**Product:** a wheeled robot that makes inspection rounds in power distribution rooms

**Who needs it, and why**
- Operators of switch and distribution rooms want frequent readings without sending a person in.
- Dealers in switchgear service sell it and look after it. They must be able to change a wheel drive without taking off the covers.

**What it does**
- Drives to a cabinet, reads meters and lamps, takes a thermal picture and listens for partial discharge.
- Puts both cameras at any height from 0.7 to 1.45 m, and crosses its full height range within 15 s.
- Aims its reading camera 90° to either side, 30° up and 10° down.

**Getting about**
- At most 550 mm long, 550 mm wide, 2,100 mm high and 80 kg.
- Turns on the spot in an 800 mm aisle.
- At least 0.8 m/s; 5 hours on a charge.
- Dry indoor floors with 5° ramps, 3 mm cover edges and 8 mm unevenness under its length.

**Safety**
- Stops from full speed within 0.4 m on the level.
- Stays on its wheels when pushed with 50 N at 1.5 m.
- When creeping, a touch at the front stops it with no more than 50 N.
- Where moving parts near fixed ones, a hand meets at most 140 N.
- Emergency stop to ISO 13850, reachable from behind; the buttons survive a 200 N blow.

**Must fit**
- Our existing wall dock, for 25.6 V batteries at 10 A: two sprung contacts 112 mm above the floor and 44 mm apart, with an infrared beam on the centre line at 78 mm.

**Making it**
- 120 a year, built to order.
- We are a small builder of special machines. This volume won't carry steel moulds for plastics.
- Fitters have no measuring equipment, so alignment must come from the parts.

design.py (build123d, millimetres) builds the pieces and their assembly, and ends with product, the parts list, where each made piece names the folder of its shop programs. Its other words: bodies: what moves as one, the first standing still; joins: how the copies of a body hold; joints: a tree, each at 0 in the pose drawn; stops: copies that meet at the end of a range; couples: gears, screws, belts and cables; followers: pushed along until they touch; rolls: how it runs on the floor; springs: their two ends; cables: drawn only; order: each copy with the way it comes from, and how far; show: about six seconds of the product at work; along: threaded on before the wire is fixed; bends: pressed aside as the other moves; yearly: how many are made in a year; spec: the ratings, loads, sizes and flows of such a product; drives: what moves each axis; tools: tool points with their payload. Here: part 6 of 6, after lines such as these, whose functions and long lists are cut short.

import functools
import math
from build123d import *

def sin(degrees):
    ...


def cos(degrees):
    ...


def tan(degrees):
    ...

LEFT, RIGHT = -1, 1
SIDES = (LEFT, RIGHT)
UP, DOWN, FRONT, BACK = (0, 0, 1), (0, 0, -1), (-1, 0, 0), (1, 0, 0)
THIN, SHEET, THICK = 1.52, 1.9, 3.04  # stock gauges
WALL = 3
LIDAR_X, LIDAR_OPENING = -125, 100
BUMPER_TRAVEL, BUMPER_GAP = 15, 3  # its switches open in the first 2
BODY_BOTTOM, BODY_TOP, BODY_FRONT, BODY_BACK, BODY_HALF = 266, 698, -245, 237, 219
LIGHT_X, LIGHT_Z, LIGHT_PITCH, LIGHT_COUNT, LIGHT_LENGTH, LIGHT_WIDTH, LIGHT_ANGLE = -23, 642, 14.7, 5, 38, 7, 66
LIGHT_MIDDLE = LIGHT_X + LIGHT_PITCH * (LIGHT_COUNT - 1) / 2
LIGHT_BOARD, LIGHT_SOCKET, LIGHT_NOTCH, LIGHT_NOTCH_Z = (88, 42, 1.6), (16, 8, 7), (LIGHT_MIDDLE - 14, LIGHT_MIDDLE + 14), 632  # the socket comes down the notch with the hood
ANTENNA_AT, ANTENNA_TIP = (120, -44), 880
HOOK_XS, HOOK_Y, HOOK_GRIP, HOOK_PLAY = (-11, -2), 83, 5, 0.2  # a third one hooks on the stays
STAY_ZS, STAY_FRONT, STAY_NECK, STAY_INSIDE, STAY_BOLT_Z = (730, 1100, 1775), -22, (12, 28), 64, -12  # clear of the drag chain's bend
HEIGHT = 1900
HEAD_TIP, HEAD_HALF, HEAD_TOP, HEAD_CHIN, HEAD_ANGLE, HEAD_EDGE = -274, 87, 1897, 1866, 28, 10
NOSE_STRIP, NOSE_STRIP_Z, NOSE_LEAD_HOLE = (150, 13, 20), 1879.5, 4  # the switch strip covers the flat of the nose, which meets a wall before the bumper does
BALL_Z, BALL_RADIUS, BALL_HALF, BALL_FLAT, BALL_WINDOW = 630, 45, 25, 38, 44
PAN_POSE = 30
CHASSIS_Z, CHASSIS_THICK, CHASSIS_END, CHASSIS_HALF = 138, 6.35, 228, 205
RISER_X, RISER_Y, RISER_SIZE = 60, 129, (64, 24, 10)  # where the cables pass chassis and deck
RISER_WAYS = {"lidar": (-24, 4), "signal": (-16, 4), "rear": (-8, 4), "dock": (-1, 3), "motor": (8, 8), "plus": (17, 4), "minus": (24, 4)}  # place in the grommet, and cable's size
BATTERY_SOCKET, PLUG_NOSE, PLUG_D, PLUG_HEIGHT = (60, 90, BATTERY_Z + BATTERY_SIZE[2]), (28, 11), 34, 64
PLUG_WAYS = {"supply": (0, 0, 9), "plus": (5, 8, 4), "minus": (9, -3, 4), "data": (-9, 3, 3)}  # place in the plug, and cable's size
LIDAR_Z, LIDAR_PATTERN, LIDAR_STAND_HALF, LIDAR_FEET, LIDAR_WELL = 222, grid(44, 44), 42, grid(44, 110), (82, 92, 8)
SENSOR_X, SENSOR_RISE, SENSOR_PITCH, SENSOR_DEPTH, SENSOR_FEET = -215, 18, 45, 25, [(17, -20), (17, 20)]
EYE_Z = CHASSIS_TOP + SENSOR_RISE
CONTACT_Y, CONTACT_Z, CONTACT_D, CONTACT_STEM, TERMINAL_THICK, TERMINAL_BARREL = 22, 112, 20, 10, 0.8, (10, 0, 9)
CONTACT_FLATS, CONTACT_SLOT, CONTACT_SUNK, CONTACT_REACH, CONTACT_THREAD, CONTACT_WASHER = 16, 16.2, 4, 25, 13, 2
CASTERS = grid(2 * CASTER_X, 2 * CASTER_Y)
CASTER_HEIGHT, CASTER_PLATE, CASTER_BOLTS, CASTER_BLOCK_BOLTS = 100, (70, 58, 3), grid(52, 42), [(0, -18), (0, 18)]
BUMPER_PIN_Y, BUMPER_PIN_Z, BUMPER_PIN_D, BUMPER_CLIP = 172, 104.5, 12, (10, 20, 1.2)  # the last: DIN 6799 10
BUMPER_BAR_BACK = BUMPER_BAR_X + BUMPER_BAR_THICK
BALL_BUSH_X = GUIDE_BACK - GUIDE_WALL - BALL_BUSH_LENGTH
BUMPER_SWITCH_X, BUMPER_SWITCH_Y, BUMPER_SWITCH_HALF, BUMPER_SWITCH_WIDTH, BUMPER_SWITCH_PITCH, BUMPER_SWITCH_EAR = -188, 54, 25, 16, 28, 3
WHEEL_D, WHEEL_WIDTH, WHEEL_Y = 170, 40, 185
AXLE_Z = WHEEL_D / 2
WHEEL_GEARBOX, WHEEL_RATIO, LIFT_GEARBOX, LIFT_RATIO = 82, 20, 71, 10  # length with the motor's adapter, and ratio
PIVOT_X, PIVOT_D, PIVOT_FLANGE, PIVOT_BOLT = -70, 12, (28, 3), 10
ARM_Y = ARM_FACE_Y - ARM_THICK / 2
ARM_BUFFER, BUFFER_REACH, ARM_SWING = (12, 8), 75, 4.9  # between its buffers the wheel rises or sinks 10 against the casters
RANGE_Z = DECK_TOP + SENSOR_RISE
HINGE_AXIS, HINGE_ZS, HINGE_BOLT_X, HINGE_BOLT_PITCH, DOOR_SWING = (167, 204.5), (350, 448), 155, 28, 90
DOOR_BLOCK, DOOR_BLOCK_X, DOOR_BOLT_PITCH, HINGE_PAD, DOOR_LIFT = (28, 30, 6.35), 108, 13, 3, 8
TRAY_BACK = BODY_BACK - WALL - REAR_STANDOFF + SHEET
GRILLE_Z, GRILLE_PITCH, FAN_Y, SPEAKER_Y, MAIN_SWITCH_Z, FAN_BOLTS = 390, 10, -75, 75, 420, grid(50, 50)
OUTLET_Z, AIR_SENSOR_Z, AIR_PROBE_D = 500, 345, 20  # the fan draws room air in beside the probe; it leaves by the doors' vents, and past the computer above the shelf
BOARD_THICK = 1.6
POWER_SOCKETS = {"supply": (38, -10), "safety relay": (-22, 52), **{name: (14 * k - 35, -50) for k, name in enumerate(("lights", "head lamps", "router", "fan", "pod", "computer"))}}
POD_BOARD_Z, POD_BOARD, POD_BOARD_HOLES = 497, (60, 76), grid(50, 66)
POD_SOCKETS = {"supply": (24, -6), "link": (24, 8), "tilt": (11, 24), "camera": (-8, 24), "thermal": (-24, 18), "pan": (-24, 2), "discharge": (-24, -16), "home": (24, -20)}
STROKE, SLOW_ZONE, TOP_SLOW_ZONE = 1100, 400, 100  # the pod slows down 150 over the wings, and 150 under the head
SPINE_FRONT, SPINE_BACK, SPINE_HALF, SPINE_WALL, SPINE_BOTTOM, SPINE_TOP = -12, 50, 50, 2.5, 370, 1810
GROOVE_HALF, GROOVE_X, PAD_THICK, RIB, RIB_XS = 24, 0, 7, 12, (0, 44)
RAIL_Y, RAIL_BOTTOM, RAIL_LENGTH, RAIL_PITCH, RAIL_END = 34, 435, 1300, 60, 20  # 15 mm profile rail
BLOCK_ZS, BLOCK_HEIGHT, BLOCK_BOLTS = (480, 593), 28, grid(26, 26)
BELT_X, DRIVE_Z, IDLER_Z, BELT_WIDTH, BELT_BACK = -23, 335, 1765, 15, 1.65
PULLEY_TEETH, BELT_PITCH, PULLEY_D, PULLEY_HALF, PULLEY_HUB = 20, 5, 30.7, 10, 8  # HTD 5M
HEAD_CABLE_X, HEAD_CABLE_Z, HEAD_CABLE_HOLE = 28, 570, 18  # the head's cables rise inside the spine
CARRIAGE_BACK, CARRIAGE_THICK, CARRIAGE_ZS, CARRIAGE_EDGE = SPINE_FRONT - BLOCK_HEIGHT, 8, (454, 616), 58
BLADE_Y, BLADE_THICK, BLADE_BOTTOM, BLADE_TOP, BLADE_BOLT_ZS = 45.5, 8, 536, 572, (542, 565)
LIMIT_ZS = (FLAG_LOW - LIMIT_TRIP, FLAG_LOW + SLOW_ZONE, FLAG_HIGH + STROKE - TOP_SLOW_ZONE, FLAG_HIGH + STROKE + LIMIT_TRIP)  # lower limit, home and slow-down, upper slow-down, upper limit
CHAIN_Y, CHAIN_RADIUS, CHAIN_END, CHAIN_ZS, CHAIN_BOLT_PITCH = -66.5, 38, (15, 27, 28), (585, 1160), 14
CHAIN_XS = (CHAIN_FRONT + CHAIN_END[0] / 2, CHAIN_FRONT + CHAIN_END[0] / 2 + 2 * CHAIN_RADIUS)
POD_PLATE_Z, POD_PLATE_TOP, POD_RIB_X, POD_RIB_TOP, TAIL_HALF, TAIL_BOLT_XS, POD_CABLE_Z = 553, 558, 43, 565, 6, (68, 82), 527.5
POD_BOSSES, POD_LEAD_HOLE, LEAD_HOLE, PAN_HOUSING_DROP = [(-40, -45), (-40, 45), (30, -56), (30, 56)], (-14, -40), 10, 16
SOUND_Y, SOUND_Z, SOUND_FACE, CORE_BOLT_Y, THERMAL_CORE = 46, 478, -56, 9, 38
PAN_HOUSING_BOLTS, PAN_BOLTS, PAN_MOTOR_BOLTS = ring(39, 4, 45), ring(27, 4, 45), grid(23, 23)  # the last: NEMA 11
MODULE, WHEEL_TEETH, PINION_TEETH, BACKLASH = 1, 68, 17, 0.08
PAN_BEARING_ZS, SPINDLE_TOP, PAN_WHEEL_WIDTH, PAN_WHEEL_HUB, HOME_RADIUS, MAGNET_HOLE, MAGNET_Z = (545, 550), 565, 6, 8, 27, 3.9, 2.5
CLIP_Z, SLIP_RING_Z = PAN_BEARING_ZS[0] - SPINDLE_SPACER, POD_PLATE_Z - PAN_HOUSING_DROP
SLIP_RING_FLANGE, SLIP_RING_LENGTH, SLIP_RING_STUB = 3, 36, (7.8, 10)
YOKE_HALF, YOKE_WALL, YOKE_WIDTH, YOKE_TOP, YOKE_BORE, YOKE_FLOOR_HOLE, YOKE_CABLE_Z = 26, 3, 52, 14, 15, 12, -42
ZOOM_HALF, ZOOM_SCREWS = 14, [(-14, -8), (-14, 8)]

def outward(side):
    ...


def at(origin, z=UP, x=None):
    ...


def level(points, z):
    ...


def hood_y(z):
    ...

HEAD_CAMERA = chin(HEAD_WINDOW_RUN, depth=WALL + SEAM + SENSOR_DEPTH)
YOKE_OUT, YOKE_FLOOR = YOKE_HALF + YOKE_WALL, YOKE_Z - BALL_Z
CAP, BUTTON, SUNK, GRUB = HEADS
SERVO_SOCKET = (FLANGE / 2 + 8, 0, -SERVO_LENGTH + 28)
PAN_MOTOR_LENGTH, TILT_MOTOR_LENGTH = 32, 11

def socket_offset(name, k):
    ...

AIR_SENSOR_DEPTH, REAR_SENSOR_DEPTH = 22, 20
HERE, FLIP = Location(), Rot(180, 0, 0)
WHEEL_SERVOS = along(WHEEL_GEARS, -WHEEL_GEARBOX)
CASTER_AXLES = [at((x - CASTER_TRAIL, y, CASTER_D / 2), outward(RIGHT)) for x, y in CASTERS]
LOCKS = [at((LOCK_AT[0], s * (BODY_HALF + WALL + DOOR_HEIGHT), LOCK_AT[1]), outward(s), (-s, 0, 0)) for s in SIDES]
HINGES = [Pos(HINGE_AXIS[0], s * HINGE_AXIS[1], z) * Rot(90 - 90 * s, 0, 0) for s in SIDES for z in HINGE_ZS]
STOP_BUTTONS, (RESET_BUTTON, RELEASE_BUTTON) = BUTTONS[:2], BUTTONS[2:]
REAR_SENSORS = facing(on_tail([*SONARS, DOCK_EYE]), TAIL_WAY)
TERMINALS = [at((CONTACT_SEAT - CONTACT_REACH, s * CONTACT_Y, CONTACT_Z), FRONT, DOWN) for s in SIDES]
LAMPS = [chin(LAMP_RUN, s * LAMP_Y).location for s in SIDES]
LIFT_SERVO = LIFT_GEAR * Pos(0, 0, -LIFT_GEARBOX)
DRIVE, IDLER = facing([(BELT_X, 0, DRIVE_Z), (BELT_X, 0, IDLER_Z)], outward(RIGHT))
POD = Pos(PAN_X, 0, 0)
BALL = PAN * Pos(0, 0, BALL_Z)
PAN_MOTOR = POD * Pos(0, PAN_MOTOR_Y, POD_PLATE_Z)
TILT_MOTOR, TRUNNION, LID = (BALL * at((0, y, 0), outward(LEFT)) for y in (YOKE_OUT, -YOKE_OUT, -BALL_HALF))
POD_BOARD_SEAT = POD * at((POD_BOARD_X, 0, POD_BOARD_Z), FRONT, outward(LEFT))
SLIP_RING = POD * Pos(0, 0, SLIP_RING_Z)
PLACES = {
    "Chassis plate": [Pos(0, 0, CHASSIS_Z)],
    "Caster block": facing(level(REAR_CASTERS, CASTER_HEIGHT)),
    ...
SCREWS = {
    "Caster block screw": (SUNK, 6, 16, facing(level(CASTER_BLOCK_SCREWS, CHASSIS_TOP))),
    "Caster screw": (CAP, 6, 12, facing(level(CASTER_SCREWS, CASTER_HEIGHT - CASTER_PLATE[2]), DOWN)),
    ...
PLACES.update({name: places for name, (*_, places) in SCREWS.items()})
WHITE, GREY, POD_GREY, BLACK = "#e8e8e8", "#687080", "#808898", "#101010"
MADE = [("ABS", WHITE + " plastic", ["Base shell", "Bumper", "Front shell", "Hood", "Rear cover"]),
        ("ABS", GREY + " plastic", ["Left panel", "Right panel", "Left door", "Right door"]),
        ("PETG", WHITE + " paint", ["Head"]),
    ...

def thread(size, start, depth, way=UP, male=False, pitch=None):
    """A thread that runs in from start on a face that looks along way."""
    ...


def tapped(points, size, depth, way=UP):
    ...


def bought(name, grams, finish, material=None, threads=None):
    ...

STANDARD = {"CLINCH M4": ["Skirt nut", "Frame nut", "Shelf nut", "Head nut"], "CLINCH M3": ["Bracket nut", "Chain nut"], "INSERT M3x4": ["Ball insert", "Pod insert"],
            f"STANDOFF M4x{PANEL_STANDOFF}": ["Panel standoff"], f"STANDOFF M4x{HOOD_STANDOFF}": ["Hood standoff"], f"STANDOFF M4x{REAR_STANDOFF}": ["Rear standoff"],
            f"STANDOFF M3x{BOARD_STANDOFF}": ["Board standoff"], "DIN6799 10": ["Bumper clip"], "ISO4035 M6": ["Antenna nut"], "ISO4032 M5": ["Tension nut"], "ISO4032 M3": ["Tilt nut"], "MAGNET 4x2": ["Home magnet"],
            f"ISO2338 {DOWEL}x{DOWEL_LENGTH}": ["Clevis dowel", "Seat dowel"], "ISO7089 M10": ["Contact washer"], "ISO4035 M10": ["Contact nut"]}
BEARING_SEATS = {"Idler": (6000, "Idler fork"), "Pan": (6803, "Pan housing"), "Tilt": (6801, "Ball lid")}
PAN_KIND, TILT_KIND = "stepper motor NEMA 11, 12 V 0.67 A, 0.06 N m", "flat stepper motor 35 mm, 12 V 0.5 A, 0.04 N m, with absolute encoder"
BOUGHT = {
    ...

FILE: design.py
    "Pan motor": bought(PAN_KIND, 85, "black paint", threads=tapped(level(PAN_MOTOR_BOLTS, 0), 2.5, 4.5)),
    "Pan motor rotor": bought(PAN_KIND, 25, "steel"),
    "Tilt motor": bought(TILT_KIND, 45, "black paint"),
    "Tilt motor rotor": bought(TILT_KIND, 12, "steel"),
    "Zoom camera": bought("zoom camera 1080p, Ethernet, 12 V 2 W", 70, "black plastic", threads=tapped([(x, ZOOM_HALF, z) for x, z in ZOOM_SCREWS], 3, 6.5, outward(RIGHT))),
    "Thermal core": bought("radiometric thermal camera core 384 x 288, Ethernet, 12 V 2.5 W", 80, "black paint", threads=tapped([(s * CORE_BOLT_Y, 0, 0) for s in SIDES], 3, 6, DOWN)),
    "Discharge sensor": bought("ultrasonic partial discharge sensor 40 kHz, 5 V 0.2 W", 30, "black plastic", threads=tapped([(s * CORE_BOLT_Y, 0, 0) for s in SIDES], 3, 6, DOWN)),
    "Thermal window": bought("germanium window 41 x 2", 14, BLACK + " paint", "glass")}
PIECES = {**{name: {"folder": name.lower().replace(" ", "_"), "material": material, "finish": finish} for material, finish, names in MADE for name in names},
          **{name: {"bought": kind} for kind, names in STANDARD.items() for name in names},
          **{f"{name} bearing {part}": {"bought": f"BEARING {number}"} for name, (number, _) in BEARING_SEATS.items() for part in ("inner", "outer")},
          **{name: {"bought": f"{standard} M{size}x{length}", "finish": "blackened steel" if standard in (CAP, GRUB) else "zinc steel"} for name, (standard, size, length, _) in SCREWS.items()},
          **BOUGHT}
PIECES["Charging contact"]["threads"] = [thread(CONTACT_STEM, (0, 0, -CONTACT_REACH), CONTACT_THREAD, DOWN, male=True)]


# ---------------------------------------------------------------- what moves, and what holds
def every(*names):
    return [f"{name}-{k + 1}" for name in names for k in range(len(PLACES[name]))]


def share(k, count, *names):
    """The kth of count equal shares of each piece's copies."""
    return [copy for name in names for copy in every(name)[k * len(PLACES[name]) // count:(k + 1) * len(PLACES[name]) // count]]


def half(side, *names):
    return share(SIDES.index(side), 2, *names)


def joined(how, name, *others):
    """Joins the copies of one piece, in equal shares, to the copies of the others."""
    copies, partners = every(name), every(*others)
    return [[copy, partners[k * len(partners) // len(copies)], how] for k, copy in enumerate(copies)]


HAND = {LEFT: "left", RIGHT: "right"}
CORNERS = ["front left", "front right", "rear left", "rear right"]
BODIES = {
    "base": every("Chassis plate"),
    "bumper": every("Bumper", "Bumper bar", "Bumper pin", "Bumper screw", "Bumper clip"),
    "carriage": every("Carriage", "Carriage glide", "Guide block", "Block screw", "Belt clamp", "Clamp screw", "Fork blade", "Blade screw", "Limit flag", "Flag screw", "Moving end screw", "Tail screw",
                      "Pod plate", "Plate bush", "Pod post", "Pod post screw", "Slip ring", "Slip ring screw", "Discharge screw",
                      "Pan housing", "Pan housing screw", "Pan bearing outer", "Home sensor", "Pan motor", "Pan motor screw", "Pod bracket", "Bracket nut", "Pod bracket screw",
                      "Board standoff", "Pod board", "Pod board screw", "Thermal core", "Discharge sensor", "Core screw", "Pod top", "Pod insert", "Pod top screw", "Pod band",
                      "Thermal window", "Pod bottom", "Pod bottom screw") + ["Chain end-1"],
    "drive shaft": every("Lift gearbox output", "Lift key", "Drive pulley", "Hub set screw"),
    "lift rotor": every("Lift servo rotor", "Lift gearbox input"),
    "idler": every("Idler shaft", "Idler pulley", "Idler set screw", "Idler bearing inner"),
    "yoke": every("Pan spindle", "Pan bearing inner", "Spindle spacer", "Spindle circlip", "Pan wheel", "Home magnet", "Yoke", "Yoke screw", "Tilt motor", "Tilt motor screw", "Trunnion", "Trunnion screw",
                  "Trunnion bush", "Tilt bearing inner", "Floor bush", "Leg bush", "Ball cheek", "Ball cheek screw", "Slip ring rotor", "Slip ring sleeve"),
    "pinion": every("Pan motor rotor", "Pan pinion", "Pinion set screw"),
    "ball": every("Ball", "Tilt motor rotor", "Tilt nut", "Tilt set screw", "Ball insert", "Ball lid", "Lid screw", "Tilt bearing outer", "Zoom camera", "Zoom camera screw", "Ball window")}
JOINS = [*joined("glue", "Guide bush", "Bumper guide"), *joined("press", "Clevis dowel", "Pivot clevis"), *joined("press", "Clevis diamond pin", "Pivot clevis"),
         *joined("press", "Seat dowel", "Caster seat"),
         *joined("press", "Carriage glide", "Carriage"), *joined("press", "Chain nut", "Chain bracket"), *joined("glue", "Slot brush", "Mast strip"),
         *joined("press", "Skirt nut", "Skirt bracket"), *joined("press", "Pivot bush", "Swing arm"), *joined("glue", "Tyre", "Wheel rim"),
         *joined("press", "Panel standoff", "Left frame", "Right frame"), *joined("press", "Frame nut", "Left frame", "Right frame"), *joined("press", "Hood standoff", "Tie plate"),
         *joined("press", "Shelf nut", "Electronics tray"), *joined("press", "Rear standoff", "Electronics tray"), *joined("press", "Head nut", "Head bracket"),
         *joined("press", "Bracket nut", "Pod bracket"), *joined("press", "Board standoff", "Pod bracket"),
         *joined("press", "Ball insert", "Ball"), *joined("press", "Pod insert", "Pod top"),
         *joined("press", "Slip ring sleeve", "Slip ring rotor"), *joined("press", "Slip ring sleeve", "Pan spindle"), *joined("press", "Home magnet", "Pan wheel"),
         *joined("snap", "Tie bush", "Tie plate"), *joined("snap", "Plate bush", "Pod plate"), *joined("snap", "Floor bush", "Yoke"), *joined("snap", "Leg bush", "Yoke"),
         *joined("snap", "Trunnion bush", "Trunnion"), *joined("snap", "Spine bush", "Spine"), *joined("snap", "Head bush", "Head bracket"),
         *joined("snap", "Chassis grommet", "Chassis plate"), *joined("snap", "Deck grommet", "Deck"), *joined("snap", "Battery plug", "Battery"),
         *joined("glue", "Battery pad", "Battery hatch"), *joined("glue", "Lock pad", "Left panel", "Right panel"),
         *[join for name, (_, housing) in BEARING_SEATS.items() for join in joined("press", f"{name} bearing outer", housing)],
         *joined("press", "Idler bearing inner", "Idler shaft"), *joined("press", "Pan bearing inner", "Pan spindle"),
         *joined("snap", "Bumper clip", "Bumper pin"), *joined("snap", "Spindle circlip", "Pan spindle"),
         *joined("glue", "Bumper bar", "Bumper"), *joined("glue", "Range window", "Front shell"), *joined("glue", "Light bar", "Light module"), *joined("glue", "Light module", "Hood"),
         *joined("glue", "Door block", "Left door", "Right door"), *joined("glue", "Head window", "Head"), *joined("glue", "Nose strip", "Head"), *joined("glue", "Home sensor", "Pod plate"),
         *joined("glue", "Ball window", "Ball"), *joined("glue", "Thermal window", "Pod band")]


def joint(name, on, moves, place, travel=None, kind="hinge", **more):
    """A joint along the z of a place."""
    return {"name": name, "type": kind, "on": on, "moves": moves, "at": list(place.position), "axis": list(Plane(place).z_dir), **({"range": list(travel)} if travel else {}), **more}


PULLEY_TURN = PULLEY_TEETH * BELT_PITCH  # mm of lift
JOINTS = [joint("lift", "base", "carriage", Pos(CARRIAGE_BACK, 0, BLOCK_ZS[0]), (0, STROKE), "slide"),
          joint("drive shaft", "base", "drive shaft", DRIVE), joint("lift rotor", "base", "lift rotor", DRIVE), joint("idler", "base", "idler", IDLER),
          joint("pan", "carriage", "yoke", BALL), joint("pinion", "carriage", "pinion", PAN_MOTOR),
          joint("tilt", "yoke", "ball", BALL * at((0, 0, 0), outward(LEFT)), (-15, 75)),
          joint("bumper", "base", "bumper", at((BALL_BUSH_X, -BUMPER_PIN_Y, BUMPER_PIN_Z), BACK), (0, BUMPER_TRAVEL), "slide")]
COUPLES = [{"follows": "drive shaft", "drive": "lift", "ratio": 360 / PULLEY_TURN, "between": ["Drive pulley-1", "Belt clamp-1"], "belt": "Belt-1"},
           {"follows": "idler", "drive": "drive shaft", "between": ["Idler pulley-1", "Drive pulley-1"], "belt": "Belt-1"},
           {"follows": "lift rotor", "drive": "drive shaft", "ratio": LIFT_RATIO, "between": ["Lift gearbox input-1", "Lift gearbox output-1"], "unit": True},
           {"follows": "pinion", "drive": "pan", "ratio": -WHEEL_TEETH / PINION_TEETH, "between": ["Pan pinion-1", "Pan wheel-1"]}]
# Ratings are what motor and gearing give; the drives are set lower.
# Wheels: 1 m/s forward, half of that where the inertial sensor finds a slope, and 0.2 m/s backward; 0.5 m/s2 to gather speed.
#   They stop at 1.5 m/s2 forward and 0.8 m/s2 backward, with no more than 65 N at a tyre, so that it grips and the rear casters stay down.
#   With something in the lidar's slow field they creep at 0.1 m/s, and stop within half of the bumper's travel.
# Lift: between its two slow-down switches it runs at full speed. Beyond them, where the pod nears wings or head, the drive itself creeps at 50 mm/s
#   and limits its current to 50 N over weight and friction. It stands while someone is in the lidar's stop field, and only creeps while the sonars see something.
DRIVES = [{"joint": "lift", "by": ["Lift servo-1", "Lift servo rotor-1"], "rated": 360, "peak": 1000, "speed": 500, "brake": True},
          {"joint": "pan", "by": ["Pan motor-1", "Pan motor rotor-1"], "rated": 0.15, "peak": 0.22, "speed": 60},
          {"joint": "tilt", "by": ["Tilt motor-1", "Tilt motor rotor-1"], "rated": 0.03, "peak": 0.04, "speed": 60}]
STOPS = [{"joint": "bumper", "at": end, "between": [copy, "Bumper guide-1"]} for end, copy in ((0, "Bumper clip-1"), (BUMPER_TRAVEL, "Bumper bar-1"))]
FOLLOWERS, SPRINGS = [], []

for k, side in enumerate(SIDES):
    hand, n = HAND[side], k + 1
    BODIES.update({
        f"{hand} arm": half(side, "Swing arm", "Pivot bush", "Gearbox mount", "Mount screw", "Wheel gearbox", "Wheel gearbox screw", "Wheel servo", "Wheel servo screw",
                            "Caster seat", "Seat dowel", "Seat screw") + share(k, len(CASTERS), "Caster plate", "Caster screw"),
        f"{hand} wheel": half(side, "Wheel gearbox output", "Wheel rim", "Tyre", "Wheel screw"),
        f"{hand} rotor": half(side, "Wheel servo rotor", "Wheel gearbox input"),
        f"{hand} plunger": half(side, "Switch plunger"),
        f"{hand} door": [f"{hand.title()} door-1", *half(side, "Door block", "Door screw", "Hinge neck", "Lock barrel", "Lock nut")],
        f"{hand} lock": half(side, "Lock core", "Lock cam", "Cam screw")})
    axle = at((0, side * WHEEL_Y, AXLE_Z), outward(LEFT))
    JOINTS += [joint(f"{hand} arm", "base", f"{hand} arm", at((PIVOT_X, side * ARM_Y, AXLE_Z), outward(LEFT)), (-ARM_SWING, ARM_SWING)),
               joint(f"{hand} wheel", f"{hand} arm", f"{hand} wheel", axle), joint(f"{hand} rotor", f"{hand} arm", f"{hand} rotor", axle),
               joint(f"{hand} plunger", "base", f"{hand} plunger", PLACES["Switch plunger"][k], (0, BUMPER_TRAVEL), "slide"),
               joint(f"{hand} door", "base", f"{hand} door", HINGES[2 * k] * FLIP, (0, DOOR_SWING), after={f"{hand} lock": 90}, holds_by="hand"),
               joint(f"{hand} lock", f"{hand} door", f"{hand} lock", LOCKS[k], (0, 90))]
    COUPLES += [{"follows": f"{hand} rotor", "drive": f"{hand} wheel", "ratio": WHEEL_RATIO, "between": half(side, "Wheel gearbox input", "Wheel gearbox output"), "unit": True}]
    DRIVES += [{"joint": f"{hand} wheel", "by": half(side, "Wheel servo", "Wheel servo rotor"), "rated": 11, "peak": 30, "speed": 900, "brake": True}]
    STOPS += [{"joint": f"{hand} arm", "at": end, "between": [f"Swing arm-{n}", pad]} for end, pad in zip((-ARM_SWING, ARM_SWING), half(side, "Arm buffer"))]
    STOPS += [{"joint": f"{hand} door", "at": end, "between": pair} for end, pair in ((0, [f"{hand.title()} door-1", f"{hand.title()} panel-1"]), (DOOR_SWING, [f"Hinge neck-{2 * n}", f"{hand.title()} frame-1"]))]
    STOPS += [{"joint": f"{hand} lock", "at": end, "between": half(side, "Lock core", "Lock barrel")} for end in (0, 90)]
    FOLLOWERS += [{"joint": f"{hand} plunger", "between": [f"Switch plunger-{n}", "Bumper bar-1"], "toward": -1}]
    SPRINGS += [{"copy": f"Bumper spring-{n}", "from": ["bumper", [BUMPER_BAR_BACK, side * BUMPER_PIN_Y, BUMPER_PIN_Z]], "to": ["base", [BALL_BUSH_X, side * BUMPER_PIN_Y, BUMPER_PIN_Z]]}]
for k, (corner, carrier) in enumerate(zip(CORNERS, ("left arm", "right arm", "base", "base"))):
    BODIES.update({f"{corner} fork": [f"Caster fork-{k + 1}"], f"{corner} caster": [f"Caster wheel-{k + 1}"]})
    JOINTS += [joint(f"{corner} swivel", carrier, f"{corner} fork", Pos(*CASTERS[k], CASTER_HEIGHT)), joint(f"{corner} caster", f"{corner} fork", f"{corner} caster", CASTER_AXLES[k])]


# ---------------------------------------------------------------- cables
def run(body, diameter, *corners):
    """Points and headings along straight legs that are joined by bends of 3.3 diameters."""
    points = [Vector(c) for c in corners]
    legs = [(b - a).normalized() for a, b in zip(points, points[1:])]
    marks = [(points[0], legs[0])]
    for corner, a, b in zip(points[1:], legs, legs[1:]):
        radius, turn = 3.3 * diameter, a.get_angle(b) / 2
        middle = corner + (b - a).normalized() * (radius / cos(turn) - radius)
        marks += [(corner - a * radius * tan(turn), a), (middle, (a + b).normalized()), (corner + b * radius * tan(turn), b)]
    return [[body, list(point), list(heading)] for point, heading in marks + [(points[-1], legs[-1])]]


def cable(diameter, *runs, finish="black rubber"):
    """Between two runs the cable hangs free."""
    return {"d": diameter, "finish": finish, "through": [mark for body, *corners in runs for mark in run(body, diameter, *corners)]}


def lead(diameter, *corners, body="base"):
    return cable(diameter, (body, *corners))


def arch(diameter, start, end, height, *corners):
    """A lead that rises from one socket to a height and drops into another; corners (x, y) lie at that height."""
    return lead(diameter, start, above(start, height), *[(*c, height)[:3] for c in corners], above(end, height), end)


def above(point, z):
    return (*tuple(point)[:2], z)


def spot(place, x=0, y=0, z=0):
    return (place * Pos(x, y, z)).position


def socket(name, k=0, copy=0):
    return spot(PLACES[name][copy], *socket_offset(name, k))


def board_socket(name):
    return spot(PLACES["Power board"][0], *POWER_SOCKETS[name], BOARD_THICK)


def loom(diameter, name, z, x, *onward):
    """A lead of the flat loom that leaves the power board, runs back at z and rises at x."""
    start = board_socket(name)
    return lead(diameter, start, above(start, z), (x, start.Y, z), (x, start.Y, tuple(onward[0])[2]), *onward)


def into(name, k, z, *before, copy=0):
    """The last corners of a lead that drops into a socket from the height z."""
    end = socket(name, k, copy)
    return (*[(*c, z) for c in before], above(end, z), end)


def out_of(name, k, z, *after, copy=0):
    return into(name, k, z, *after[::-1], copy=copy)[::-1]


def pod_socket(name, reach):
    return spot(POD_BOARD_SEAT, *POD_SOCKETS[name], BOARD_THICK), spot(POD_BOARD_SEAT, *POD_SOCKETS[name], BOARD_THICK + reach)


def in_pod(*points):
    return [spot(POD, *p) for p in points]


def riser(way, side):
    return RISER_X + RISER_WAYS[way][0], side * RISER_Y


def battery_pole(way):
    return Vector(BATTERY_SOCKET) + (*PLUG_WAYS[way][:2], -PLUG_NOSE[1] - 1.5)


def charge_lead(terminal, way):
    start, (x, y), end, top = spot(terminal, *TERMINAL_BARREL), riser(way, RIGHT), battery_pole(way), BATTERY_SOCKET[2] + PLUG_HEIGHT + 20
    return lead(4, start, (x, start.Y, start.Z), (x, y, start.Z), (x, y, top), above(end, top), end)


def wheel_cable(side, copy):
    start, (x, y), end = spot(WHEEL_SERVOS[SIDES.index(side)], *SERVO_SOCKET), riser("motor", side), socket("Servo drive", 1, copy)
    return cable(8, (f"{HAND[side]} arm", start, (x, start.Y, AXLE_Z), (x, side * 64, AXLE_Z)), ("base", (x, y, CHASSIS_Z - 8), (x, y, 340), above(end, 340), end))


def through_spindle(diameter, name, side, *onward):
    """One lead from the board to the slip ring's capsule, and one from its rotor up the spindle, through a leg of the yoke and under the cheek."""
    start, corner = pod_socket(name, 16)
    foot, low = spot(SLIP_RING, 0, math.copysign(3, start.Y), -SLIP_RING_LENGTH), SLIP_RING_Z - SLIP_RING_LENGTH - 12
    under = [spot(BALL, 0, side * y, z) for y, z in ((1.6, SLIP_RING_Z + SLIP_RING_STUB[1] - BALL_Z), (1.6, YOKE_FLOOR + 7), (33.5, YOKE_CABLE_Z + 1))]
    return [lead(diameter, start, corner, above(corner, low), above(foot, low), foot, body="carriage"), cable(diameter, ("yoke", *under, *onward[0]), *onward[1:])]


def chain_bend(y):
    """The drag chain's half circle, where it stands with the pod parked. It rolls up half as far as the lift"""
    middle = sum(CHAIN_XS) / 2
    return [["base", [middle + CHAIN_RADIUS * cos(a), y, CHAIN_TOPS[1] + CHAIN_RADIUS * sin(a)], [-sin(a), 0, cos(a)]] for a in range(0, 181, 45)]


def pod_cable(diameter, k, before, *onward):
    """The kth of the three cables that lie side by side in the drag chain, and one above the other in the slot."""
    (moving, fixed), y, z = CHAIN_XS, CHAIN_Y + CHAIN_PITCH * k, POD_CABLE_Z + SLOT_PITCH * k
    rising = run("base", diameter, *before, (fixed, y, tuple(before[-1])[2]), (fixed, y, CHAIN_ZS[1]))
    falling = run("carriage", diameter, (moving, y, CHAIN_TOPS[0]), (moving, y, z + 34 + 4 * k), (-17 - 3 * k, -BLADE_Y - 1, z), *in_pod((onward[0], -BLADE_Y - 3, z)), *onward[1:])
    return {"d": diameter, "finish": "black rubber", "through": rising + chain_bend(y) + falling}


def to_relay(diameter, way, k, z, *before):
    """A lead from the base that rises through the right grommets to the safety relay."""
    rise = riser(way, RIGHT)
    return lead(diameter, *before, (*rise, tuple(before[-1])[2]), *into("Safety relay", k, z, rise))


def behind(place, depth, *reaches, x=0, y=0):
    """The place where a lead leaves the back of a button or sensor, and corners further back."""
    return [spot(place, x, y, -depth - reach) for reach in (0, *reaches)]


SWITCH_BACK, CHAIN_PITCH, SLOT_PITCH = TRAY_BACK - 40, 6, 5
CHAIN_TOPS = [z + CHAIN_END[2] / 2 for z in CHAIN_ZS]
LIFT_PLUG = spot(LIFT_SERVO, *SERVO_SOCKET)
MODULE_Y = hood_y(LIGHT_Z) - WALL - LIGHT_BOARD[2] - LIGHT_SOCKET[2]
SWITCH_FLANK, SWITCH_LEAD_Y = BUMPER_SWITCH_Y + BUMPER_SWITCH_WIDTH / 2, 72.5
STOP_LINE = [socket("Servo drive", 4, copy) for copy in range(3)]
NOSE_LINE = socket("Safety relay", 5) - (3.5, 0, 0)  # beside the lead of the bumper's switches
# Supply rails
#   25.6 V, 40 A, 4 mm2: battery > main switch > fuse holder. The two contacts charge the battery at 29.2 V, 10 A, through its own port.
#   25.6 V switched, 30 A fuse, 2.5 mm2: contactor > three servo drives. Each drive feeds the phases, brake and encoder of its servo by one hybrid cable.
#   25.6 V, 7.5 A fuse, 1 mm2: power board. Each of its outlets has a fuse of its own.
#     25.6 V, 3 A: computer (25 W), with its USB sensors (9 W) and the speaker (5 W).
#     25.6 V, 3 A: safety relay > contactor coil, sonars, and the drives' logic, which feeds the brakes.
#     12 V, 3 A: first converter > pod board: 0.5 A for cameras and logic, and 1.1 A through a contact of the safety relay for the two stepper drivers.
#     12 V, 3 A: second converter > router, fan, light modules, head lamps (0.9 A).
#   5 V, 3 A: computer's USB ports > lidar, both depth cameras, range, inertial and air sensors, dock receiver; one more reads the safety relay.
#   Pod board, 5 V, 0.5 A: discharge sensor, home sensor, tilt encoder. Tilt motor, encoder and zoom camera are reached through the slip ring.
# Signals
#   The computer commands the drives over CAN, and the battery reports its charge on the same bus. The lift's drive reads its four proximity switches.
#   Zoom camera and thermal core each have a 5 mm Ethernet cable to the router, made for drag chains of 7.5 diameters' radius; the pod board takes its orders from the zoom camera's serial port.
# Stop circuit
#   Either stop button, on two channels: the pod's motors lose their supply, the drives ramp down, and after 1 s their torque is switched off,
#     the contactor drops and the brakes fall in. The relay watches the contactor's mirror contact, and closes again, over the precharge, on the reset button.
#   Bumper, nose strip and lidar stop field forbid forward travel, and the sonars backward travel, at the drives' limit inputs: the robot can always draw back.
#   Docking: while the dock receiver's switching output tells the relay that the dock's beam is close behind, the relay mutes the sonars for 20 s at most,
#     and holds the drives to 0.05 m/s by their slow input. The dock's own contacts are sprung, and the charge current ends the move.
#   The release button opens the wheels' brakes while it is held and the contactor is open, so that the robot can be pushed.
# The ball's leads get their plugs after they are threaded
CABLES = [
    lead(9, battery_pole("supply"), above(BATTERY_SOCKET, MAIN_SWITCH_Z), (135, 5.5, MAIN_SWITCH_Z), (SWITCH_BACK, 5.5, MAIN_SWITCH_Z)),
    lead(9, (SWITCH_BACK, -5.5, MAIN_SWITCH_Z), (135, -5.5, MAIN_SWITCH_Z), *into("Fuse holder", 1, MAIN_SWITCH_Z, (90, -98))),
    charge_lead(TERMINALS[0], "plus"), charge_lead(TERMINALS[1], "minus"),
    arch(7, socket("Fuse holder", 2), socket("Contactor", 0), 365),
    arch(5, socket("Fuse holder", 0), board_socket("supply"), 340),
    arch(7, socket("Contactor", 2), socket("Servo drive", 0, 0), 365, (-10, -160)),
    arch(7, socket("Contactor", 3), socket("Servo drive", 0, 1), 365, (100, -114)),
    arch(7, socket("Contactor", 4), socket("Servo drive", 0, 2), 385, (100, -100), (112, 30)),
    wheel_cable(LEFT, 0), wheel_cable(RIGHT, 2),
    lead(8, *out_of("Servo drive", 1, 362, (100, 20), (90, LIFT_PLUG.Y), copy=1), (55, LIFT_PLUG.Y, DRIVE_Z), LIFT_PLUG),
    # CAN, and the lift's switches
    lead(4, *out_of("Computer", 3, 545, (28, -112)), (28, -112, 440), *into("Servo drive", 2, 440)),
    arch(4, socket("Servo drive", 3, 0), socket("Servo drive", 2, 2), 325, (150, -60), (150, 110)),
    arch(4, socket("Servo drive", 3, 2), socket("Servo drive", 2, 1), 335, (162, 138), (162, -8)),
    arch(3, battery_pole("data"), socket("Servo drive", 3, 1), 346, (50, 70), (105, 70)),
    *[lead(3, (RIB_XS[0] + 7, SPINE_HALF + 3.5, z), (x, SPINE_HALF + 3.5, z), (x, y, z - 20), (x, y, 326), (99 + 5 * k, y, 326), above(end, 326), end)
      for k, z in enumerate(LIMIT_ZS) for x, y, end in [(STAY_NECK[1] + 4, 65 + 4 * k, socket("Servo drive", 5, 1) + (0, 3 * k - 4.5, 0))]],
    # Stop circuit
    arch(4, board_socket("safety relay"), socket("Safety relay", 0), 370),
    arch(4, socket("Safety relay", 1), socket("Contactor", 1), 385, (-92, 60), (-92, -162)),
    arch(4, socket("Safety relay", 2), STOP_LINE[2] + (0, 2.5, 0), 404, (80, 116)),
    arch(4, STOP_LINE[2] - (0, 2.5, 0), STOP_LINE[1] + (0, 2.5, 0), 346, (172, 151), (172, 27)),
    arch(4, STOP_LINE[1] - (0, 2.5, 0), STOP_LINE[0], 346, (172, 21), (172, -106)),
    lead(3, *out_of("Safety relay", 3, 412, (12, 125)), *into("Computer", 11, 548, (12, 125), (66, 66))),
    to_relay(4, "signal", 4, 386, (LIDAR_X, 38, LIDAR_Z + 7), (LIDAR_X, 141, LIDAR_Z + 7), (22, 141, LIDAR_Z + 7)),
    to_relay(3, "lidar", 5, 378, *[(x, y, 131) for x, y in ((BUMPER_SWITCH_X + 16, SWITCH_FLANK), (BUMPER_SWITCH_X + 16, SWITCH_LEAD_Y), (riser("lidar", RIGHT)[0], SWITCH_LEAD_Y))]),
    lead(3, *[(x, s * y, 126) for s in SIDES for x, y in ((BUMPER_SWITCH_X + 16, SWITCH_FLANK), (BUMPER_SWITCH_X + 16, SWITCH_LEAD_Y), (PIVOT_X, SWITCH_LEAD_Y))[::-s]]),
    to_relay(3, "rear", 6, 394, *behind(REAR_SENSORS[1], REAR_SENSOR_DEPTH, 30, y=3), (150, 165, 126), (105, 165, 126), (95, 139.5, 126), (62, 139.5, 126)),
    lead(3, *behind(REAR_SENSORS[0], REAR_SENSOR_DEPTH, 12, x=3), *[(208.5, s * 100, 128) for s in SIDES], *behind(REAR_SENSORS[1], REAR_SENSOR_DEPTH, 12, x=-3)[::-1]),
    to_relay(3, "dock", 8, 398, *behind(REAR_SENSORS[2], REAR_SENSOR_DEPTH, 40, x=3), (150, 3, 126), (riser("dock", RIGHT)[0], 105, 126)),
    lead(4, *behind(STOP_BUTTONS[1], 42, 28, y=4), (100, 140, 572), (20, 140, 572), *into("Safety relay", 7, 420, (20, 140))),
    lead(2.5, (HEAD_TIP, 0, NOSE_STRIP_Z), (33, 0, NOSE_STRIP_Z), *[(x, y, HEAD_CABLE_Z + 6) for x, y in ((33, 0), (64, 0), (64, 60), (28, 132))], (28, 132, 430), above(NOSE_LINE, 430), NOSE_LINE),
    *[lead(3, *behind(a, 42, 14, y=-4), *behind(b, 42, 14, y=4)[::-1]) for a, b in zip([STOP_BUTTONS[1], RELEASE_BUTTON, RESET_BUTTON], [RELEASE_BUTTON, RESET_BUTTON, STOP_BUTTONS[0]])],
    # From the power board
    loom(3, "lights", 455, -20, (LIGHT_MIDDLE - 4, -175, LIGHT_Z), (LIGHT_MIDDLE - 4, -MODULE_Y, LIGHT_Z)),
    lead(3, *[(x, s * y, LIGHT_Z) for s in SIDES for x, y in ((LIGHT_MIDDLE + 4, MODULE_Y), (LIGHT_MIDDLE + 4, 175), (65, 100))[::-s]]),
    loom(2.5, "head lamps", 448, -10, (68, -100, HEAD_CABLE_Z), (68, -4, HEAD_CABLE_Z), (HEAD_CABLE_X, -4, HEAD_CABLE_Z), (HEAD_CABLE_X, -4, 1880), spot(LAMPS[0], -3, 0, -30), spot(LAMPS[0], -3, 0, -10)),
    lead(2.5, spot(LAMPS[0], 3, 0, -10), spot(LAMPS[0], 3, 0, -20), spot(LAMPS[1], 0, 0, -20), spot(LAMPS[1], 0, 0, -10)),
    loom(4, "router", 441, 0, *into("Router", 3, 600, (105, -100), (105, 60))),
    lead(3, board_socket("fan"), above(board_socket("fan"), 434), (-90, -152, 434), (60, -152, 410), (125, -150, 410), (170, FAN_Y - 29, GRILLE_Z + 12), (TRAY_BACK - SHEET - 20, FAN_Y - 29, GRILLE_Z + 12)),
    loom(5, "computer", 412, 20, *into("Computer", 2, 562)),
    # Sensors and network
    lead(4, (SENSOR_X, -38, EYE_Z), (-185, -38, EYE_Z), (-120, -141, EYE_Z), (22, -141, EYE_Z), (*riser("signal", LEFT), EYE_Z), *into("Computer", 0, 542, riser("signal", LEFT))),
    lead(4, (LIDAR_X, -38, LIDAR_Z + 7), (LIDAR_X, -141, LIDAR_Z + 7), (16, -141, LIDAR_Z + 7), (*riser("lidar", LEFT), LIDAR_Z + 7), *into("Computer", 1, 552, riser("lidar", LEFT))),
    lead(3, *behind(REAR_SENSORS[2], REAR_SENSOR_DEPTH, 40, x=-3), (150, -3, 126), (52, -105, 126), (*riser("rear", LEFT), 126), (*riser("rear", LEFT), 440), (46, -100, 460), *into("Computer", 7, 540, (46, -100))),
    lead(3, (SENSOR_X, -33, RANGE_Z), (-200, -33, RANGE_Z), (-200, -33, 397), (-200, -118, 397), (18, -118, 397), *into("Computer", 4, 534, (18, -118), (40, -90))),
    lead(3, *out_of("Inertial sensor", 0, 404, (-141, -104), (5, -104)), *into("Computer", 5, 551, (5, -104), (40, -76))),
    arch(5, socket("Computer", 9), socket("Router", 0), 585),
    lead(3, (TRAY_BACK - SHEET - AIR_SENSOR_DEPTH, 0, AIR_SENSOR_Z + 10), (185, 0, AIR_SENSOR_Z + 10), (160, -100, 395), (110, -75, 450), (44, -75, 456), *into("Computer", 6, 545, (44, -75))),
    lead(4, *out_of("Computer", 10, HEAD_CABLE_Z - 6, (74, 4)), (60, 4, HEAD_CABLE_Z), (HEAD_CABLE_X, 4, HEAD_CABLE_Z),
         (HEAD_CABLE_X, 4, 1855), (-120, 62, 1855), spot(HEAD_CAMERA.location, 62, 0, 10), spot(HEAD_CAMERA.location, 45, 0, 10)),
    lead(3, (TRAY_BACK - SHEET - 26, SPEAKER_Y, GRILLE_Z), (175, SPEAKER_Y, GRILLE_Z), (175, SPEAKER_Y, 450), (40, 110, 450), *into("Computer", 8, 540, (40, 110), (70, 70), (70, -20))),
    lead(3, (*ANTENNA_AT, BODY_TOP - 12), *into("Router", 4, 612, ANTENNA_AT)),
    pod_cable(4, -1, (board_socket("pod"), above(board_socket("pod"), 426), (10, -140, 426), (10, -140, 588)), 18, *pod_socket("supply", 21)[::-1]),
    pod_cable(5, 0, out_of("Router", 2, 632, (80, CHAIN_Y)), 2, *pod_socket("link", 37)[::-1]),
    pod_cable(5, 1, out_of("Router", 1, 622, (80, CHAIN_Y + CHAIN_PITCH)), -46, *in_pod((-46, -THERMAL_CORE / 2, POD_CABLE_Z + SLOT_PITCH))),
    {"d": CHAIN_END[0] - 1, "finish": "black plastic", "through": [*chain_bend(CHAIN_Y), ["carriage", [CHAIN_XS[0], CHAIN_Y, CHAIN_TOPS[0]], list(DOWN)]]},
    # Inside the pod
    lead(2.5, *pod_socket("pan", 15), spot(PAN_MOTOR, 0, 0, -54), spot(PAN_MOTOR, 0, 0, -PAN_MOTOR_LENGTH), body="carriage"),
    lead(2.5, *pod_socket("thermal", 12), *in_pod((10, 33, 515), (-46, 33, 515), (-46, THERMAL_CORE / 2, 515)), body="carriage"),
    lead(2.5, *pod_socket("discharge", 15), *in_pod((-5, 52, SOUND_Z + 3), (-20, 52, SOUND_Z + 25), (-38, 52, SOUND_Z + 25), (-38, 52, SOUND_Z + 12)), body="carriage"),
    lead(1.8, *pod_socket("home", 20), *in_pod((*POD_LEAD_HOLE, POD_BOARD_Z + POD_SOCKETS["home"][1]), (*POD_LEAD_HOLE, POD_PLATE_TOP + 4),
                                              (-HOME_RADIUS, -35, POD_PLATE_TOP + 4), (-HOME_RADIUS, -8, POD_PLATE_TOP + 4)), body="carriage"),
    *through_spindle(2.2, "tilt", RIGHT, [spot(BALL, 0, 33.5, -17.5)]),
    *through_spindle(2.2, "camera", LEFT, [spot(BALL, 0, y, z) for y, z in ((-33.5, -26), (-39.5, -10), (-39.5, 0), (-30, 0))], ("ball", spot(BALL, 0, -ZOOM_HALF - 2, 0), spot(BALL, 0, -ZOOM_HALF, 0)))]


# ---------------------------------------------------------------- order of assembly
def listed(what):
    return what if isinstance(what, list) else [what] if what[0] == "@" or what[-1].isdigit() else every(what)


def put(what, way=None, travel=40, **more):
    return [{"put": listed(what), **({"from": list(way), "travel": travel} if way else {}), **more}]


def fit(what, travel=None, sense=1):
    """Each copy comes in along its own axis; those that come the same way share a step."""
    steps = {}
    for copy in listed(what):
        name, number = copy.rsplit("-", 1)
        way = tuple(round(sense * c, 5) + 0.0 for c in Plane(PLACES[name][int(number) - 1]).z_dir)
        steps.setdefault((way, travel or (SCREWS[name][2] + 8 if name in SCREWS else 20)), []).append(copy)
    return [step for (way, far), copies in steps.items() for step in put(copies, way, far)]


def bench(name, steps, *way, **more):
    """Builds a group aside, and puts it in."""
    return [{"group": name, "steps": steps}, *put("@" + name, *way, **more)]


def prefitted(name, count, *inserts):
    """The first copies of a piece get their pins or nuts on the bench, and then come from below."""
    return [step for k in range(count) for step in bench(f"{name.lower()} {k + 1}", put(f"{name}-{k + 1}") + fit(share(k, count, *inserts)), DOWN)]


def rings(name, k):
    return [f"{name} bearing {part}-{k}" for part in ("outer", "inner")]


def powered(name, k, way):
    """Puts a servo on its gearbox."""
    return put([f"{name} servo-{k}", f"{name} servo rotor-{k}"], way, 35) + fit(share(k - 1, len(PLACES[f"{name} servo"]), f"{name} servo screw"))


def caster(k):
    return put(share(k, len(CASTERS), "Caster plate", "Caster fork", "Caster wheel"), DOWN) + fit(share(k, len(CASTERS), "Caster screw"))


def wheel_drive(side):
    """It goes in from below with wheel and caster on, and comes out the same way under the closed covers once its pin is drawn."""
    n, out, inward = SIDES.index(side) + 1, outward(side), outward(-side)
    seat = put(half(side, "Caster seat")) + fit(half(side, "Seat dowel")) + caster(n - 1)
    arm = put(half(side, "Swing arm")) + fit(half(side, "Pivot bush")) + bench(f"{HAND[side]} caster", seat, inward) + fit(half(side, "Seat screw"), 80)
    steps = (put(half(side, "Gearbox mount")) + put(half(side, "Wheel gearbox", "Wheel gearbox input", "Wheel gearbox output"), inward, 50) + fit(half(side, "Wheel gearbox screw"), 40)
             + bench(f"{HAND[side]} arm", arm, inward, 60) + fit(half(side, "Mount screw")) + powered("Wheel", n, inward)
             + bench(f"{HAND[side]} wheel", put(half(side, "Wheel rim")) + put(half(side, "Tyre"), out, 50), out, 60) + fit(half(side, "Wheel screw")))
    return bench(f"{HAND[side]} drive", steps, DOWN, 175) + fit(half(side, "Pivot pin"), 50) + fit(half(side, "Pivot screw"))


def side_frame(side):
    steps = (put(f"{HAND[side].title()} frame-1") + fit(half(side, "Panel standoff"), sense=-1) + fit(half(side, "Frame nut")) + put(half(side, "Corner bar"), outward(-side))
             + fit(half(side, "Corner screw")) + put(half(side, "Hinge leaf", "Hinge neck"), outward(-side), 60) + fit(half(side, "Hinge screw")))
    return bench(f"{HAND[side]} frame", steps, outward(side), 60)


def panel(side):
    return bench(f"{HAND[side]} panel", put(f"{HAND[side].title()} panel-1") + fit(half(side, "Lock pad")), outward(side)) + fit(half(side, "Panel screw"))


def door(side):
    out = outward(side)
    steps = (put(f"{HAND[side].title()} door-1") + put(half(side, "Door block"), outward(-side)) + fit(half(side, "Door screw")) + put(half(side, "Lock barrel", "Lock core"), out)
             + fit(half(side, "Lock nut")) + put(half(side, "Lock cam"), outward(-side)) + fit(half(side, "Cam screw")))
    return bench(f"{HAND[side]} door", steps, path=[[0, 0, DOOR_LIFT], [0, side * 40, 0]])


def sensor(k, bracket, copy, way, travel):
    return bench(copy[:-2].lower(), put(bracket) + put(copy, FRONT) + fit(share(k, 2, "Sensor screw")), way, travel) + fit(bracket + " screw")


def rail_screws(side, covered):
    """The screws of one rail that lie under the carriage, or the others."""
    return [copy for copy, place in zip(every("Rail screw"), PLACES["Rail screw"]) if copy in half(side, "Rail screw") and (place.position.Z < BLOCK_ZS[1] + RAIL_PITCH * 0.6) == covered]


BUMPER_STEPS = (  # the guides go under the chassis on their pins, which line them up before they are tightened
    put("Bumper bar") + put("Bumper pin", BACK) + fit("Bumper screw") + put("Bumper", FRONT) + put("Bumper spring", BACK, 130)
    + [step for s in SIDES for step in bench(f"{HAND[s]} guide", put(half(s, "Bumper guide")) + fit(half(s, "Guide bush"), 80, -1), BACK, 100)] + put("Bumper clip", DOWN))
CONTACT_STEPS = put("Contact block") + fit("Charging contact", 35) + fit("Contact washer") + fit("Contact nut") + fit("Ring terminal") + fit("Terminal screw")
BASE_STEPS = (
    put("Chassis plate") + fit("Chassis grommet") + put("Caster block", DOWN) + fit("Caster block screw") + caster(2) + caster(3)
    + put("Deck post", UP) + fit("Deck post screw") + put("Shell post", UP) + fit("Shell post screw")
    + prefitted("Skirt bracket", 4, "Skirt nut") + fit("Skirt bracket screw") + prefitted("Pivot clevis", 2, "Clevis dowel", "Clevis diamond pin") + fit("Clevis screw") + fit("Arm buffer")
    + put("Battery tray", UP) + put("Battery strap", UP) + fit("Strap screw") + put("Hatch post", UP) + fit("Hatch post screw") + put("Ballast", UP, 100) + fit("Ballast screw")
    + sensor(0, "Camera bracket", "Depth camera-1", DOWN, 60) + bench("bumper", BUMPER_STEPS, DOWN, 60) + fit("Guide screw")
    + put(every("Bumper switch", "Switch plunger"), DOWN, 120) + fit("Bumper switch screw")
    + put("Base shell", UP, 250) + fit("Base shell screw") + fit("Skirt screw") + bench("contacts", CONTACT_STEPS, path=[[-10, 0, 0], [0, 0, -120]]) + fit("Contact block screw")
    + fit(every("Rear sonar", "Dock receiver"), 30) + put("Sensor nut", path=[[-20, 0, 0], [0, 0, -120]])
    + put("Deck", UP) + fit("Deck screw") + fit("Deck grommet") + wheel_drive(LEFT) + wheel_drive(RIGHT)
    + bench("lidar", put("Lidar stand") + put("Lidar", UP) + fit("Lidar screw"), DOWN, 140) + fit("Lidar stand screw"))
BATTERY_STEPS = put("Battery", BACK, 300) + bench("hatch", put("Battery hatch") + fit("Battery pad"), BACK) + fit("Hatch screw") + put("Battery plug", path=[[0, 0, 115], [0, 200, 0]])

LIFT_STEPS = (
    put("Lift base") + put(every("Motor cheek", "Spine cheek"), UP) + fit("Cheek foot screw")
    + bench("lift gearmotor", put(every("Lift gearbox", "Lift gearbox input", "Lift gearbox output")) + fit("Lift key") + put("Drive pulley", outward(LEFT)) + fit("Hub set screw")
            + powered("Lift", 1, outward(RIGHT)), outward(RIGHT), 100)
    + fit("Lift gearbox screw", 100) + put("Spine", UP, 100) + fit("Cheek screw") + fit("Spine bush") + put(every("Rail", "Guide block"), FRONT) + put(rail_screws(RIGHT, False), FRONT)
    + put(rail_screws(RIGHT, True) + rail_screws(LEFT, True), FRONT, aside={copy: [0, 0, 4 * RAIL_PITCH] for copy in every("Guide block")})
    + put("Limit sensor", outward(RIGHT)) + fit("Limit sensor screw")
    + bench("chain bracket", put("Chain bracket") + fit("Chain nut") + put("Chain end-2", BACK) + fit("Fixed end screw"), outward(LEFT)) + fit("Chain bracket screw")
    + [step for s in SIDES for step in put(half(s, "Casing stay"), outward(s))] + fit("Stay screw")
    + bench("idler", put("Idler fork") + put("Idler pulley", FRONT, 50) + put("Idler shaft", outward(LEFT), 60) + put(rings("Idler", 1), outward(LEFT)) + put(rings("Idler", 2), outward(RIGHT))
            + fit("Idler set screw"), FRONT, 50)
    + put("Top plate", UP) + put("Tension nut", FRONT)
    + bench("head bracket", put("Head bracket") + fit("Head nut") + fit("Head bush") + fit(["Depth camera-2"], 40) + fit("Head camera screw"), UP) + fit("Top plate screw") + fit("Tension screw")
    + put("Belt", in_place="threaded") + put("Belt clamp", BACK, 5)
    + bench("carriage", put("Carriage") + fit("Carriage glide") + put("Fork blade", FRONT) + fit("Blade screw") + put("Limit flag", outward(RIGHT)) + fit("Flag screw")
            + put("Chain end-1", BACK) + fit("Moving end screw"), FRONT, 70)
    + fit("Block screw") + put(rail_screws(LEFT, False), FRONT) + fit("Clamp screw")  # the carriage, run along, sets the left rail before that is tightened
    + [step for k in (0, 1) for step in bench(f"bridge {k + 1}", put(f"Stop bridge-{k + 1}") + fit(share(k, 2, "Lift buffer")), FRONT, 50)] + fit("Bridge screw")
    + bench("strip", put("Mast strip") + [step for s in SIDES for step in put(half(s, "Slot brush"), outward(s))], FRONT, 50) + fit("Strip screw") + put("Mast brow", FRONT) + fit("Brow screw"))
TRAY_STEPS = (put("Electronics tray") + fit("Shelf nut") + fit("Rear standoff", sense=-1) + put(every("Fan", "Speaker", "Air sensor"), FRONT) + fit("Vent screw") + fit("Main switch", 50) + fit("Switch nut", 50))
HOOD_STEPS = (put("Hood") + fit("Light bar") + fit("Light module") + fit("Button rail", sense=-1) + fit(every("Stop button", "Reset button", "Release button"), 50) + fit("Button nut", 50) + fit("Antenna") + fit("Antenna nut"))
BODY_STEPS = (
    put(every("Servo drive", "Fuse holder", "Contactor", "Safety relay", "Inertial sensor"), UP, 80) + fit("Deck unit screw", 80) + sensor(1, "Sensor bracket", "Range sensor-1", UP, 40)
    + fit("Board spacer", 80) + put("Power board", UP, 80) + fit("Power board screw", 80) + bench("lift", LIFT_STEPS, UP, 100) + fit("Lift base screw", 200)
    + side_frame(LEFT) + side_frame(RIGHT) + fit("Frame screw") + bench("tray", TRAY_STEPS, path=[[0, 0, 45], [200, 0, 0]]) + fit("Tray screw")
    + bench("tie", put("Tie plate") + fit("Hood standoff", sense=-1) + fit("Tie bush"), UP) + fit("Tie screw") + fit("Lip screw") + put(every("Computer", "Router"), UP) + fit("Shelf unit screw")
    + put("Rear cover", BACK, 80) + fit("Rear cover screw") + bench("hood", HOOD_STEPS, path=[[0, 0, 180], [200, 0, 0]])
    + bench("front shell", put("Front shell") + fit("Range window"), FRONT, 200) + fit("Front shell screw") + panel(LEFT) + panel(RIGHT)
    + [step for s in SIDES for step in put(half(s, "Mast casing"), path=[[HOOK_GRIP + 1, 0, 0], [0, s * 100, 0]])] + fit("Casing screw") + fit("Hood screw")
    + bench("head", put("Head") + fit("Head window") + fit("Nose strip") + fit("Head lamp") + fit("Lamp nut", 10), FRONT, 180) + fit("Head screw") + put("Mast cap", UP, 80) + fit("Cap screw"))
TILT_OUT = list(Plane(TRUNNION).z_dir)
BALL_STEPS = (put("Ball") + fit("Ball insert") + fit("Ball window") + put("Tilt nut", TILT_OUT, 60) + put("Zoom camera", TILT_OUT, 50) + fit("Zoom camera screw")
              + bench("lid", put("Ball lid") + put(rings("Tilt", 1), TILT_OUT), TILT_OUT) + fit("Lid screw"))
POD_STEPS = (
    put("Pod plate") + fit("Plate bush") + put("Pod post", DOWN) + fit("Pod post screw")
    + bench("pan bearing", put("Pan housing") + put(rings("Pan", 1), UP) + put(rings("Pan", 2), UP), DOWN) + fit("Pan housing screw")
    + put(every("Pan motor", "Pan motor rotor"), DOWN) + fit("Pan motor screw") + put("Pan pinion", UP) + fit("Pinion set screw") + put("Home sensor", UP)
    + put("Pan spindle", UP) + put("Spindle spacer", DOWN) + put("Spindle circlip", DOWN)
    + bench("slip ring", put(every("Slip ring", "Slip ring rotor")) + fit("Slip ring sleeve"), DOWN, 110) + fit("Slip ring screw")
    + bench("pan wheel", put("Pan wheel") + put("Home magnet", UP), UP)
    + bench("yoke", put("Yoke") + fit("Floor bush", 10) + fit("Leg bush", 10), UP) + fit("Yoke screw")
    + bench("pod bracket", put("Pod bracket") + fit("Bracket nut") + fit("Board standoff", sense=-1) + put("Thermal core", FRONT) + fit("Core screw")
            + put("Pod board", FRONT, 10) + fit("Pod board screw"), DOWN, 110) + fit("Pod bracket screw")
    + bench("ball", BALL_STEPS, UP, 70) + fit(every("Tilt motor", "Tilt motor rotor"), sense=-1) + fit("Tilt motor screw") + fit("Trunnion") + fit("Trunnion screw") + fit("Trunnion bush") + fit("Tilt set screw", 50)
    + fit("Ball cheek", 30) + fit("Ball cheek screw") + bench("pod top", put("Pod top") + fit("Pod insert"), UP, 170) + fit("Pod top screw")
    + put("Discharge sensor", FRONT) + fit("Discharge screw") + bench("band", put("Pod band") + fit("Thermal window"), DOWN, 110) + put("Pod bottom", DOWN, 80) + fit("Pod bottom screw"))


product = {
    "name": "Distribution room inspection robot",
    "yearly": 120,
    "pieces": PIECES,
    "bodies": BODIES,
    "joins": JOINS,
    "joints": JOINTS,
    "stops": STOPS,
    "couples": COUPLES,
    "followers": FOLLOWERS,
    "springs": SPRINGS,
    "bends": [half(side, "Slot brush", "Fork blade") for side in SIDES],
    "drives": DRIVES,
    "tools": [{"on": "Ball-1", "at": list((BALL * Pos(BALL_FLAT, 0, 0)).position), "payload_kg": 0}],  # it carries nothing but its own sensors
    "rolls": {"along": list(FRONT), "wheels": [["left wheel", "Tyre-1"], ["right wheel", "Tyre-2"], *[[f"{corner} caster", f"Caster wheel-{k + 1}"] for k, corner in enumerate(CORNERS)]]},
    "cables": CABLES,
    "order": BASE_STEPS + BODY_STEPS + bench("pod", POD_STEPS, UP, 260) + fit("Tail screw", 200) + BATTERY_STEPS + door(LEFT) + door(RIGHT),
    "show": [{"move": {"roll": 500, "pan": -PAN_POSE}, "seconds": 1.5},
             {"move": {"lift": STROKE}, "seconds": 2.5},
             {"move": {"pan": 60, "tilt": 40}, "seconds": 1.5},
             {"move": {"pan": -90, "tilt": -10, "lift": 500}, "seconds": 2.5},
             {"move": {"pan": 0, "tilt": 0, "lift": 0}, "seconds": 1.5}],
    "spec": {"size": [536, 474, HEIGHT], "grams": 78000, "volts": 25.6, "run_hours": 5}}
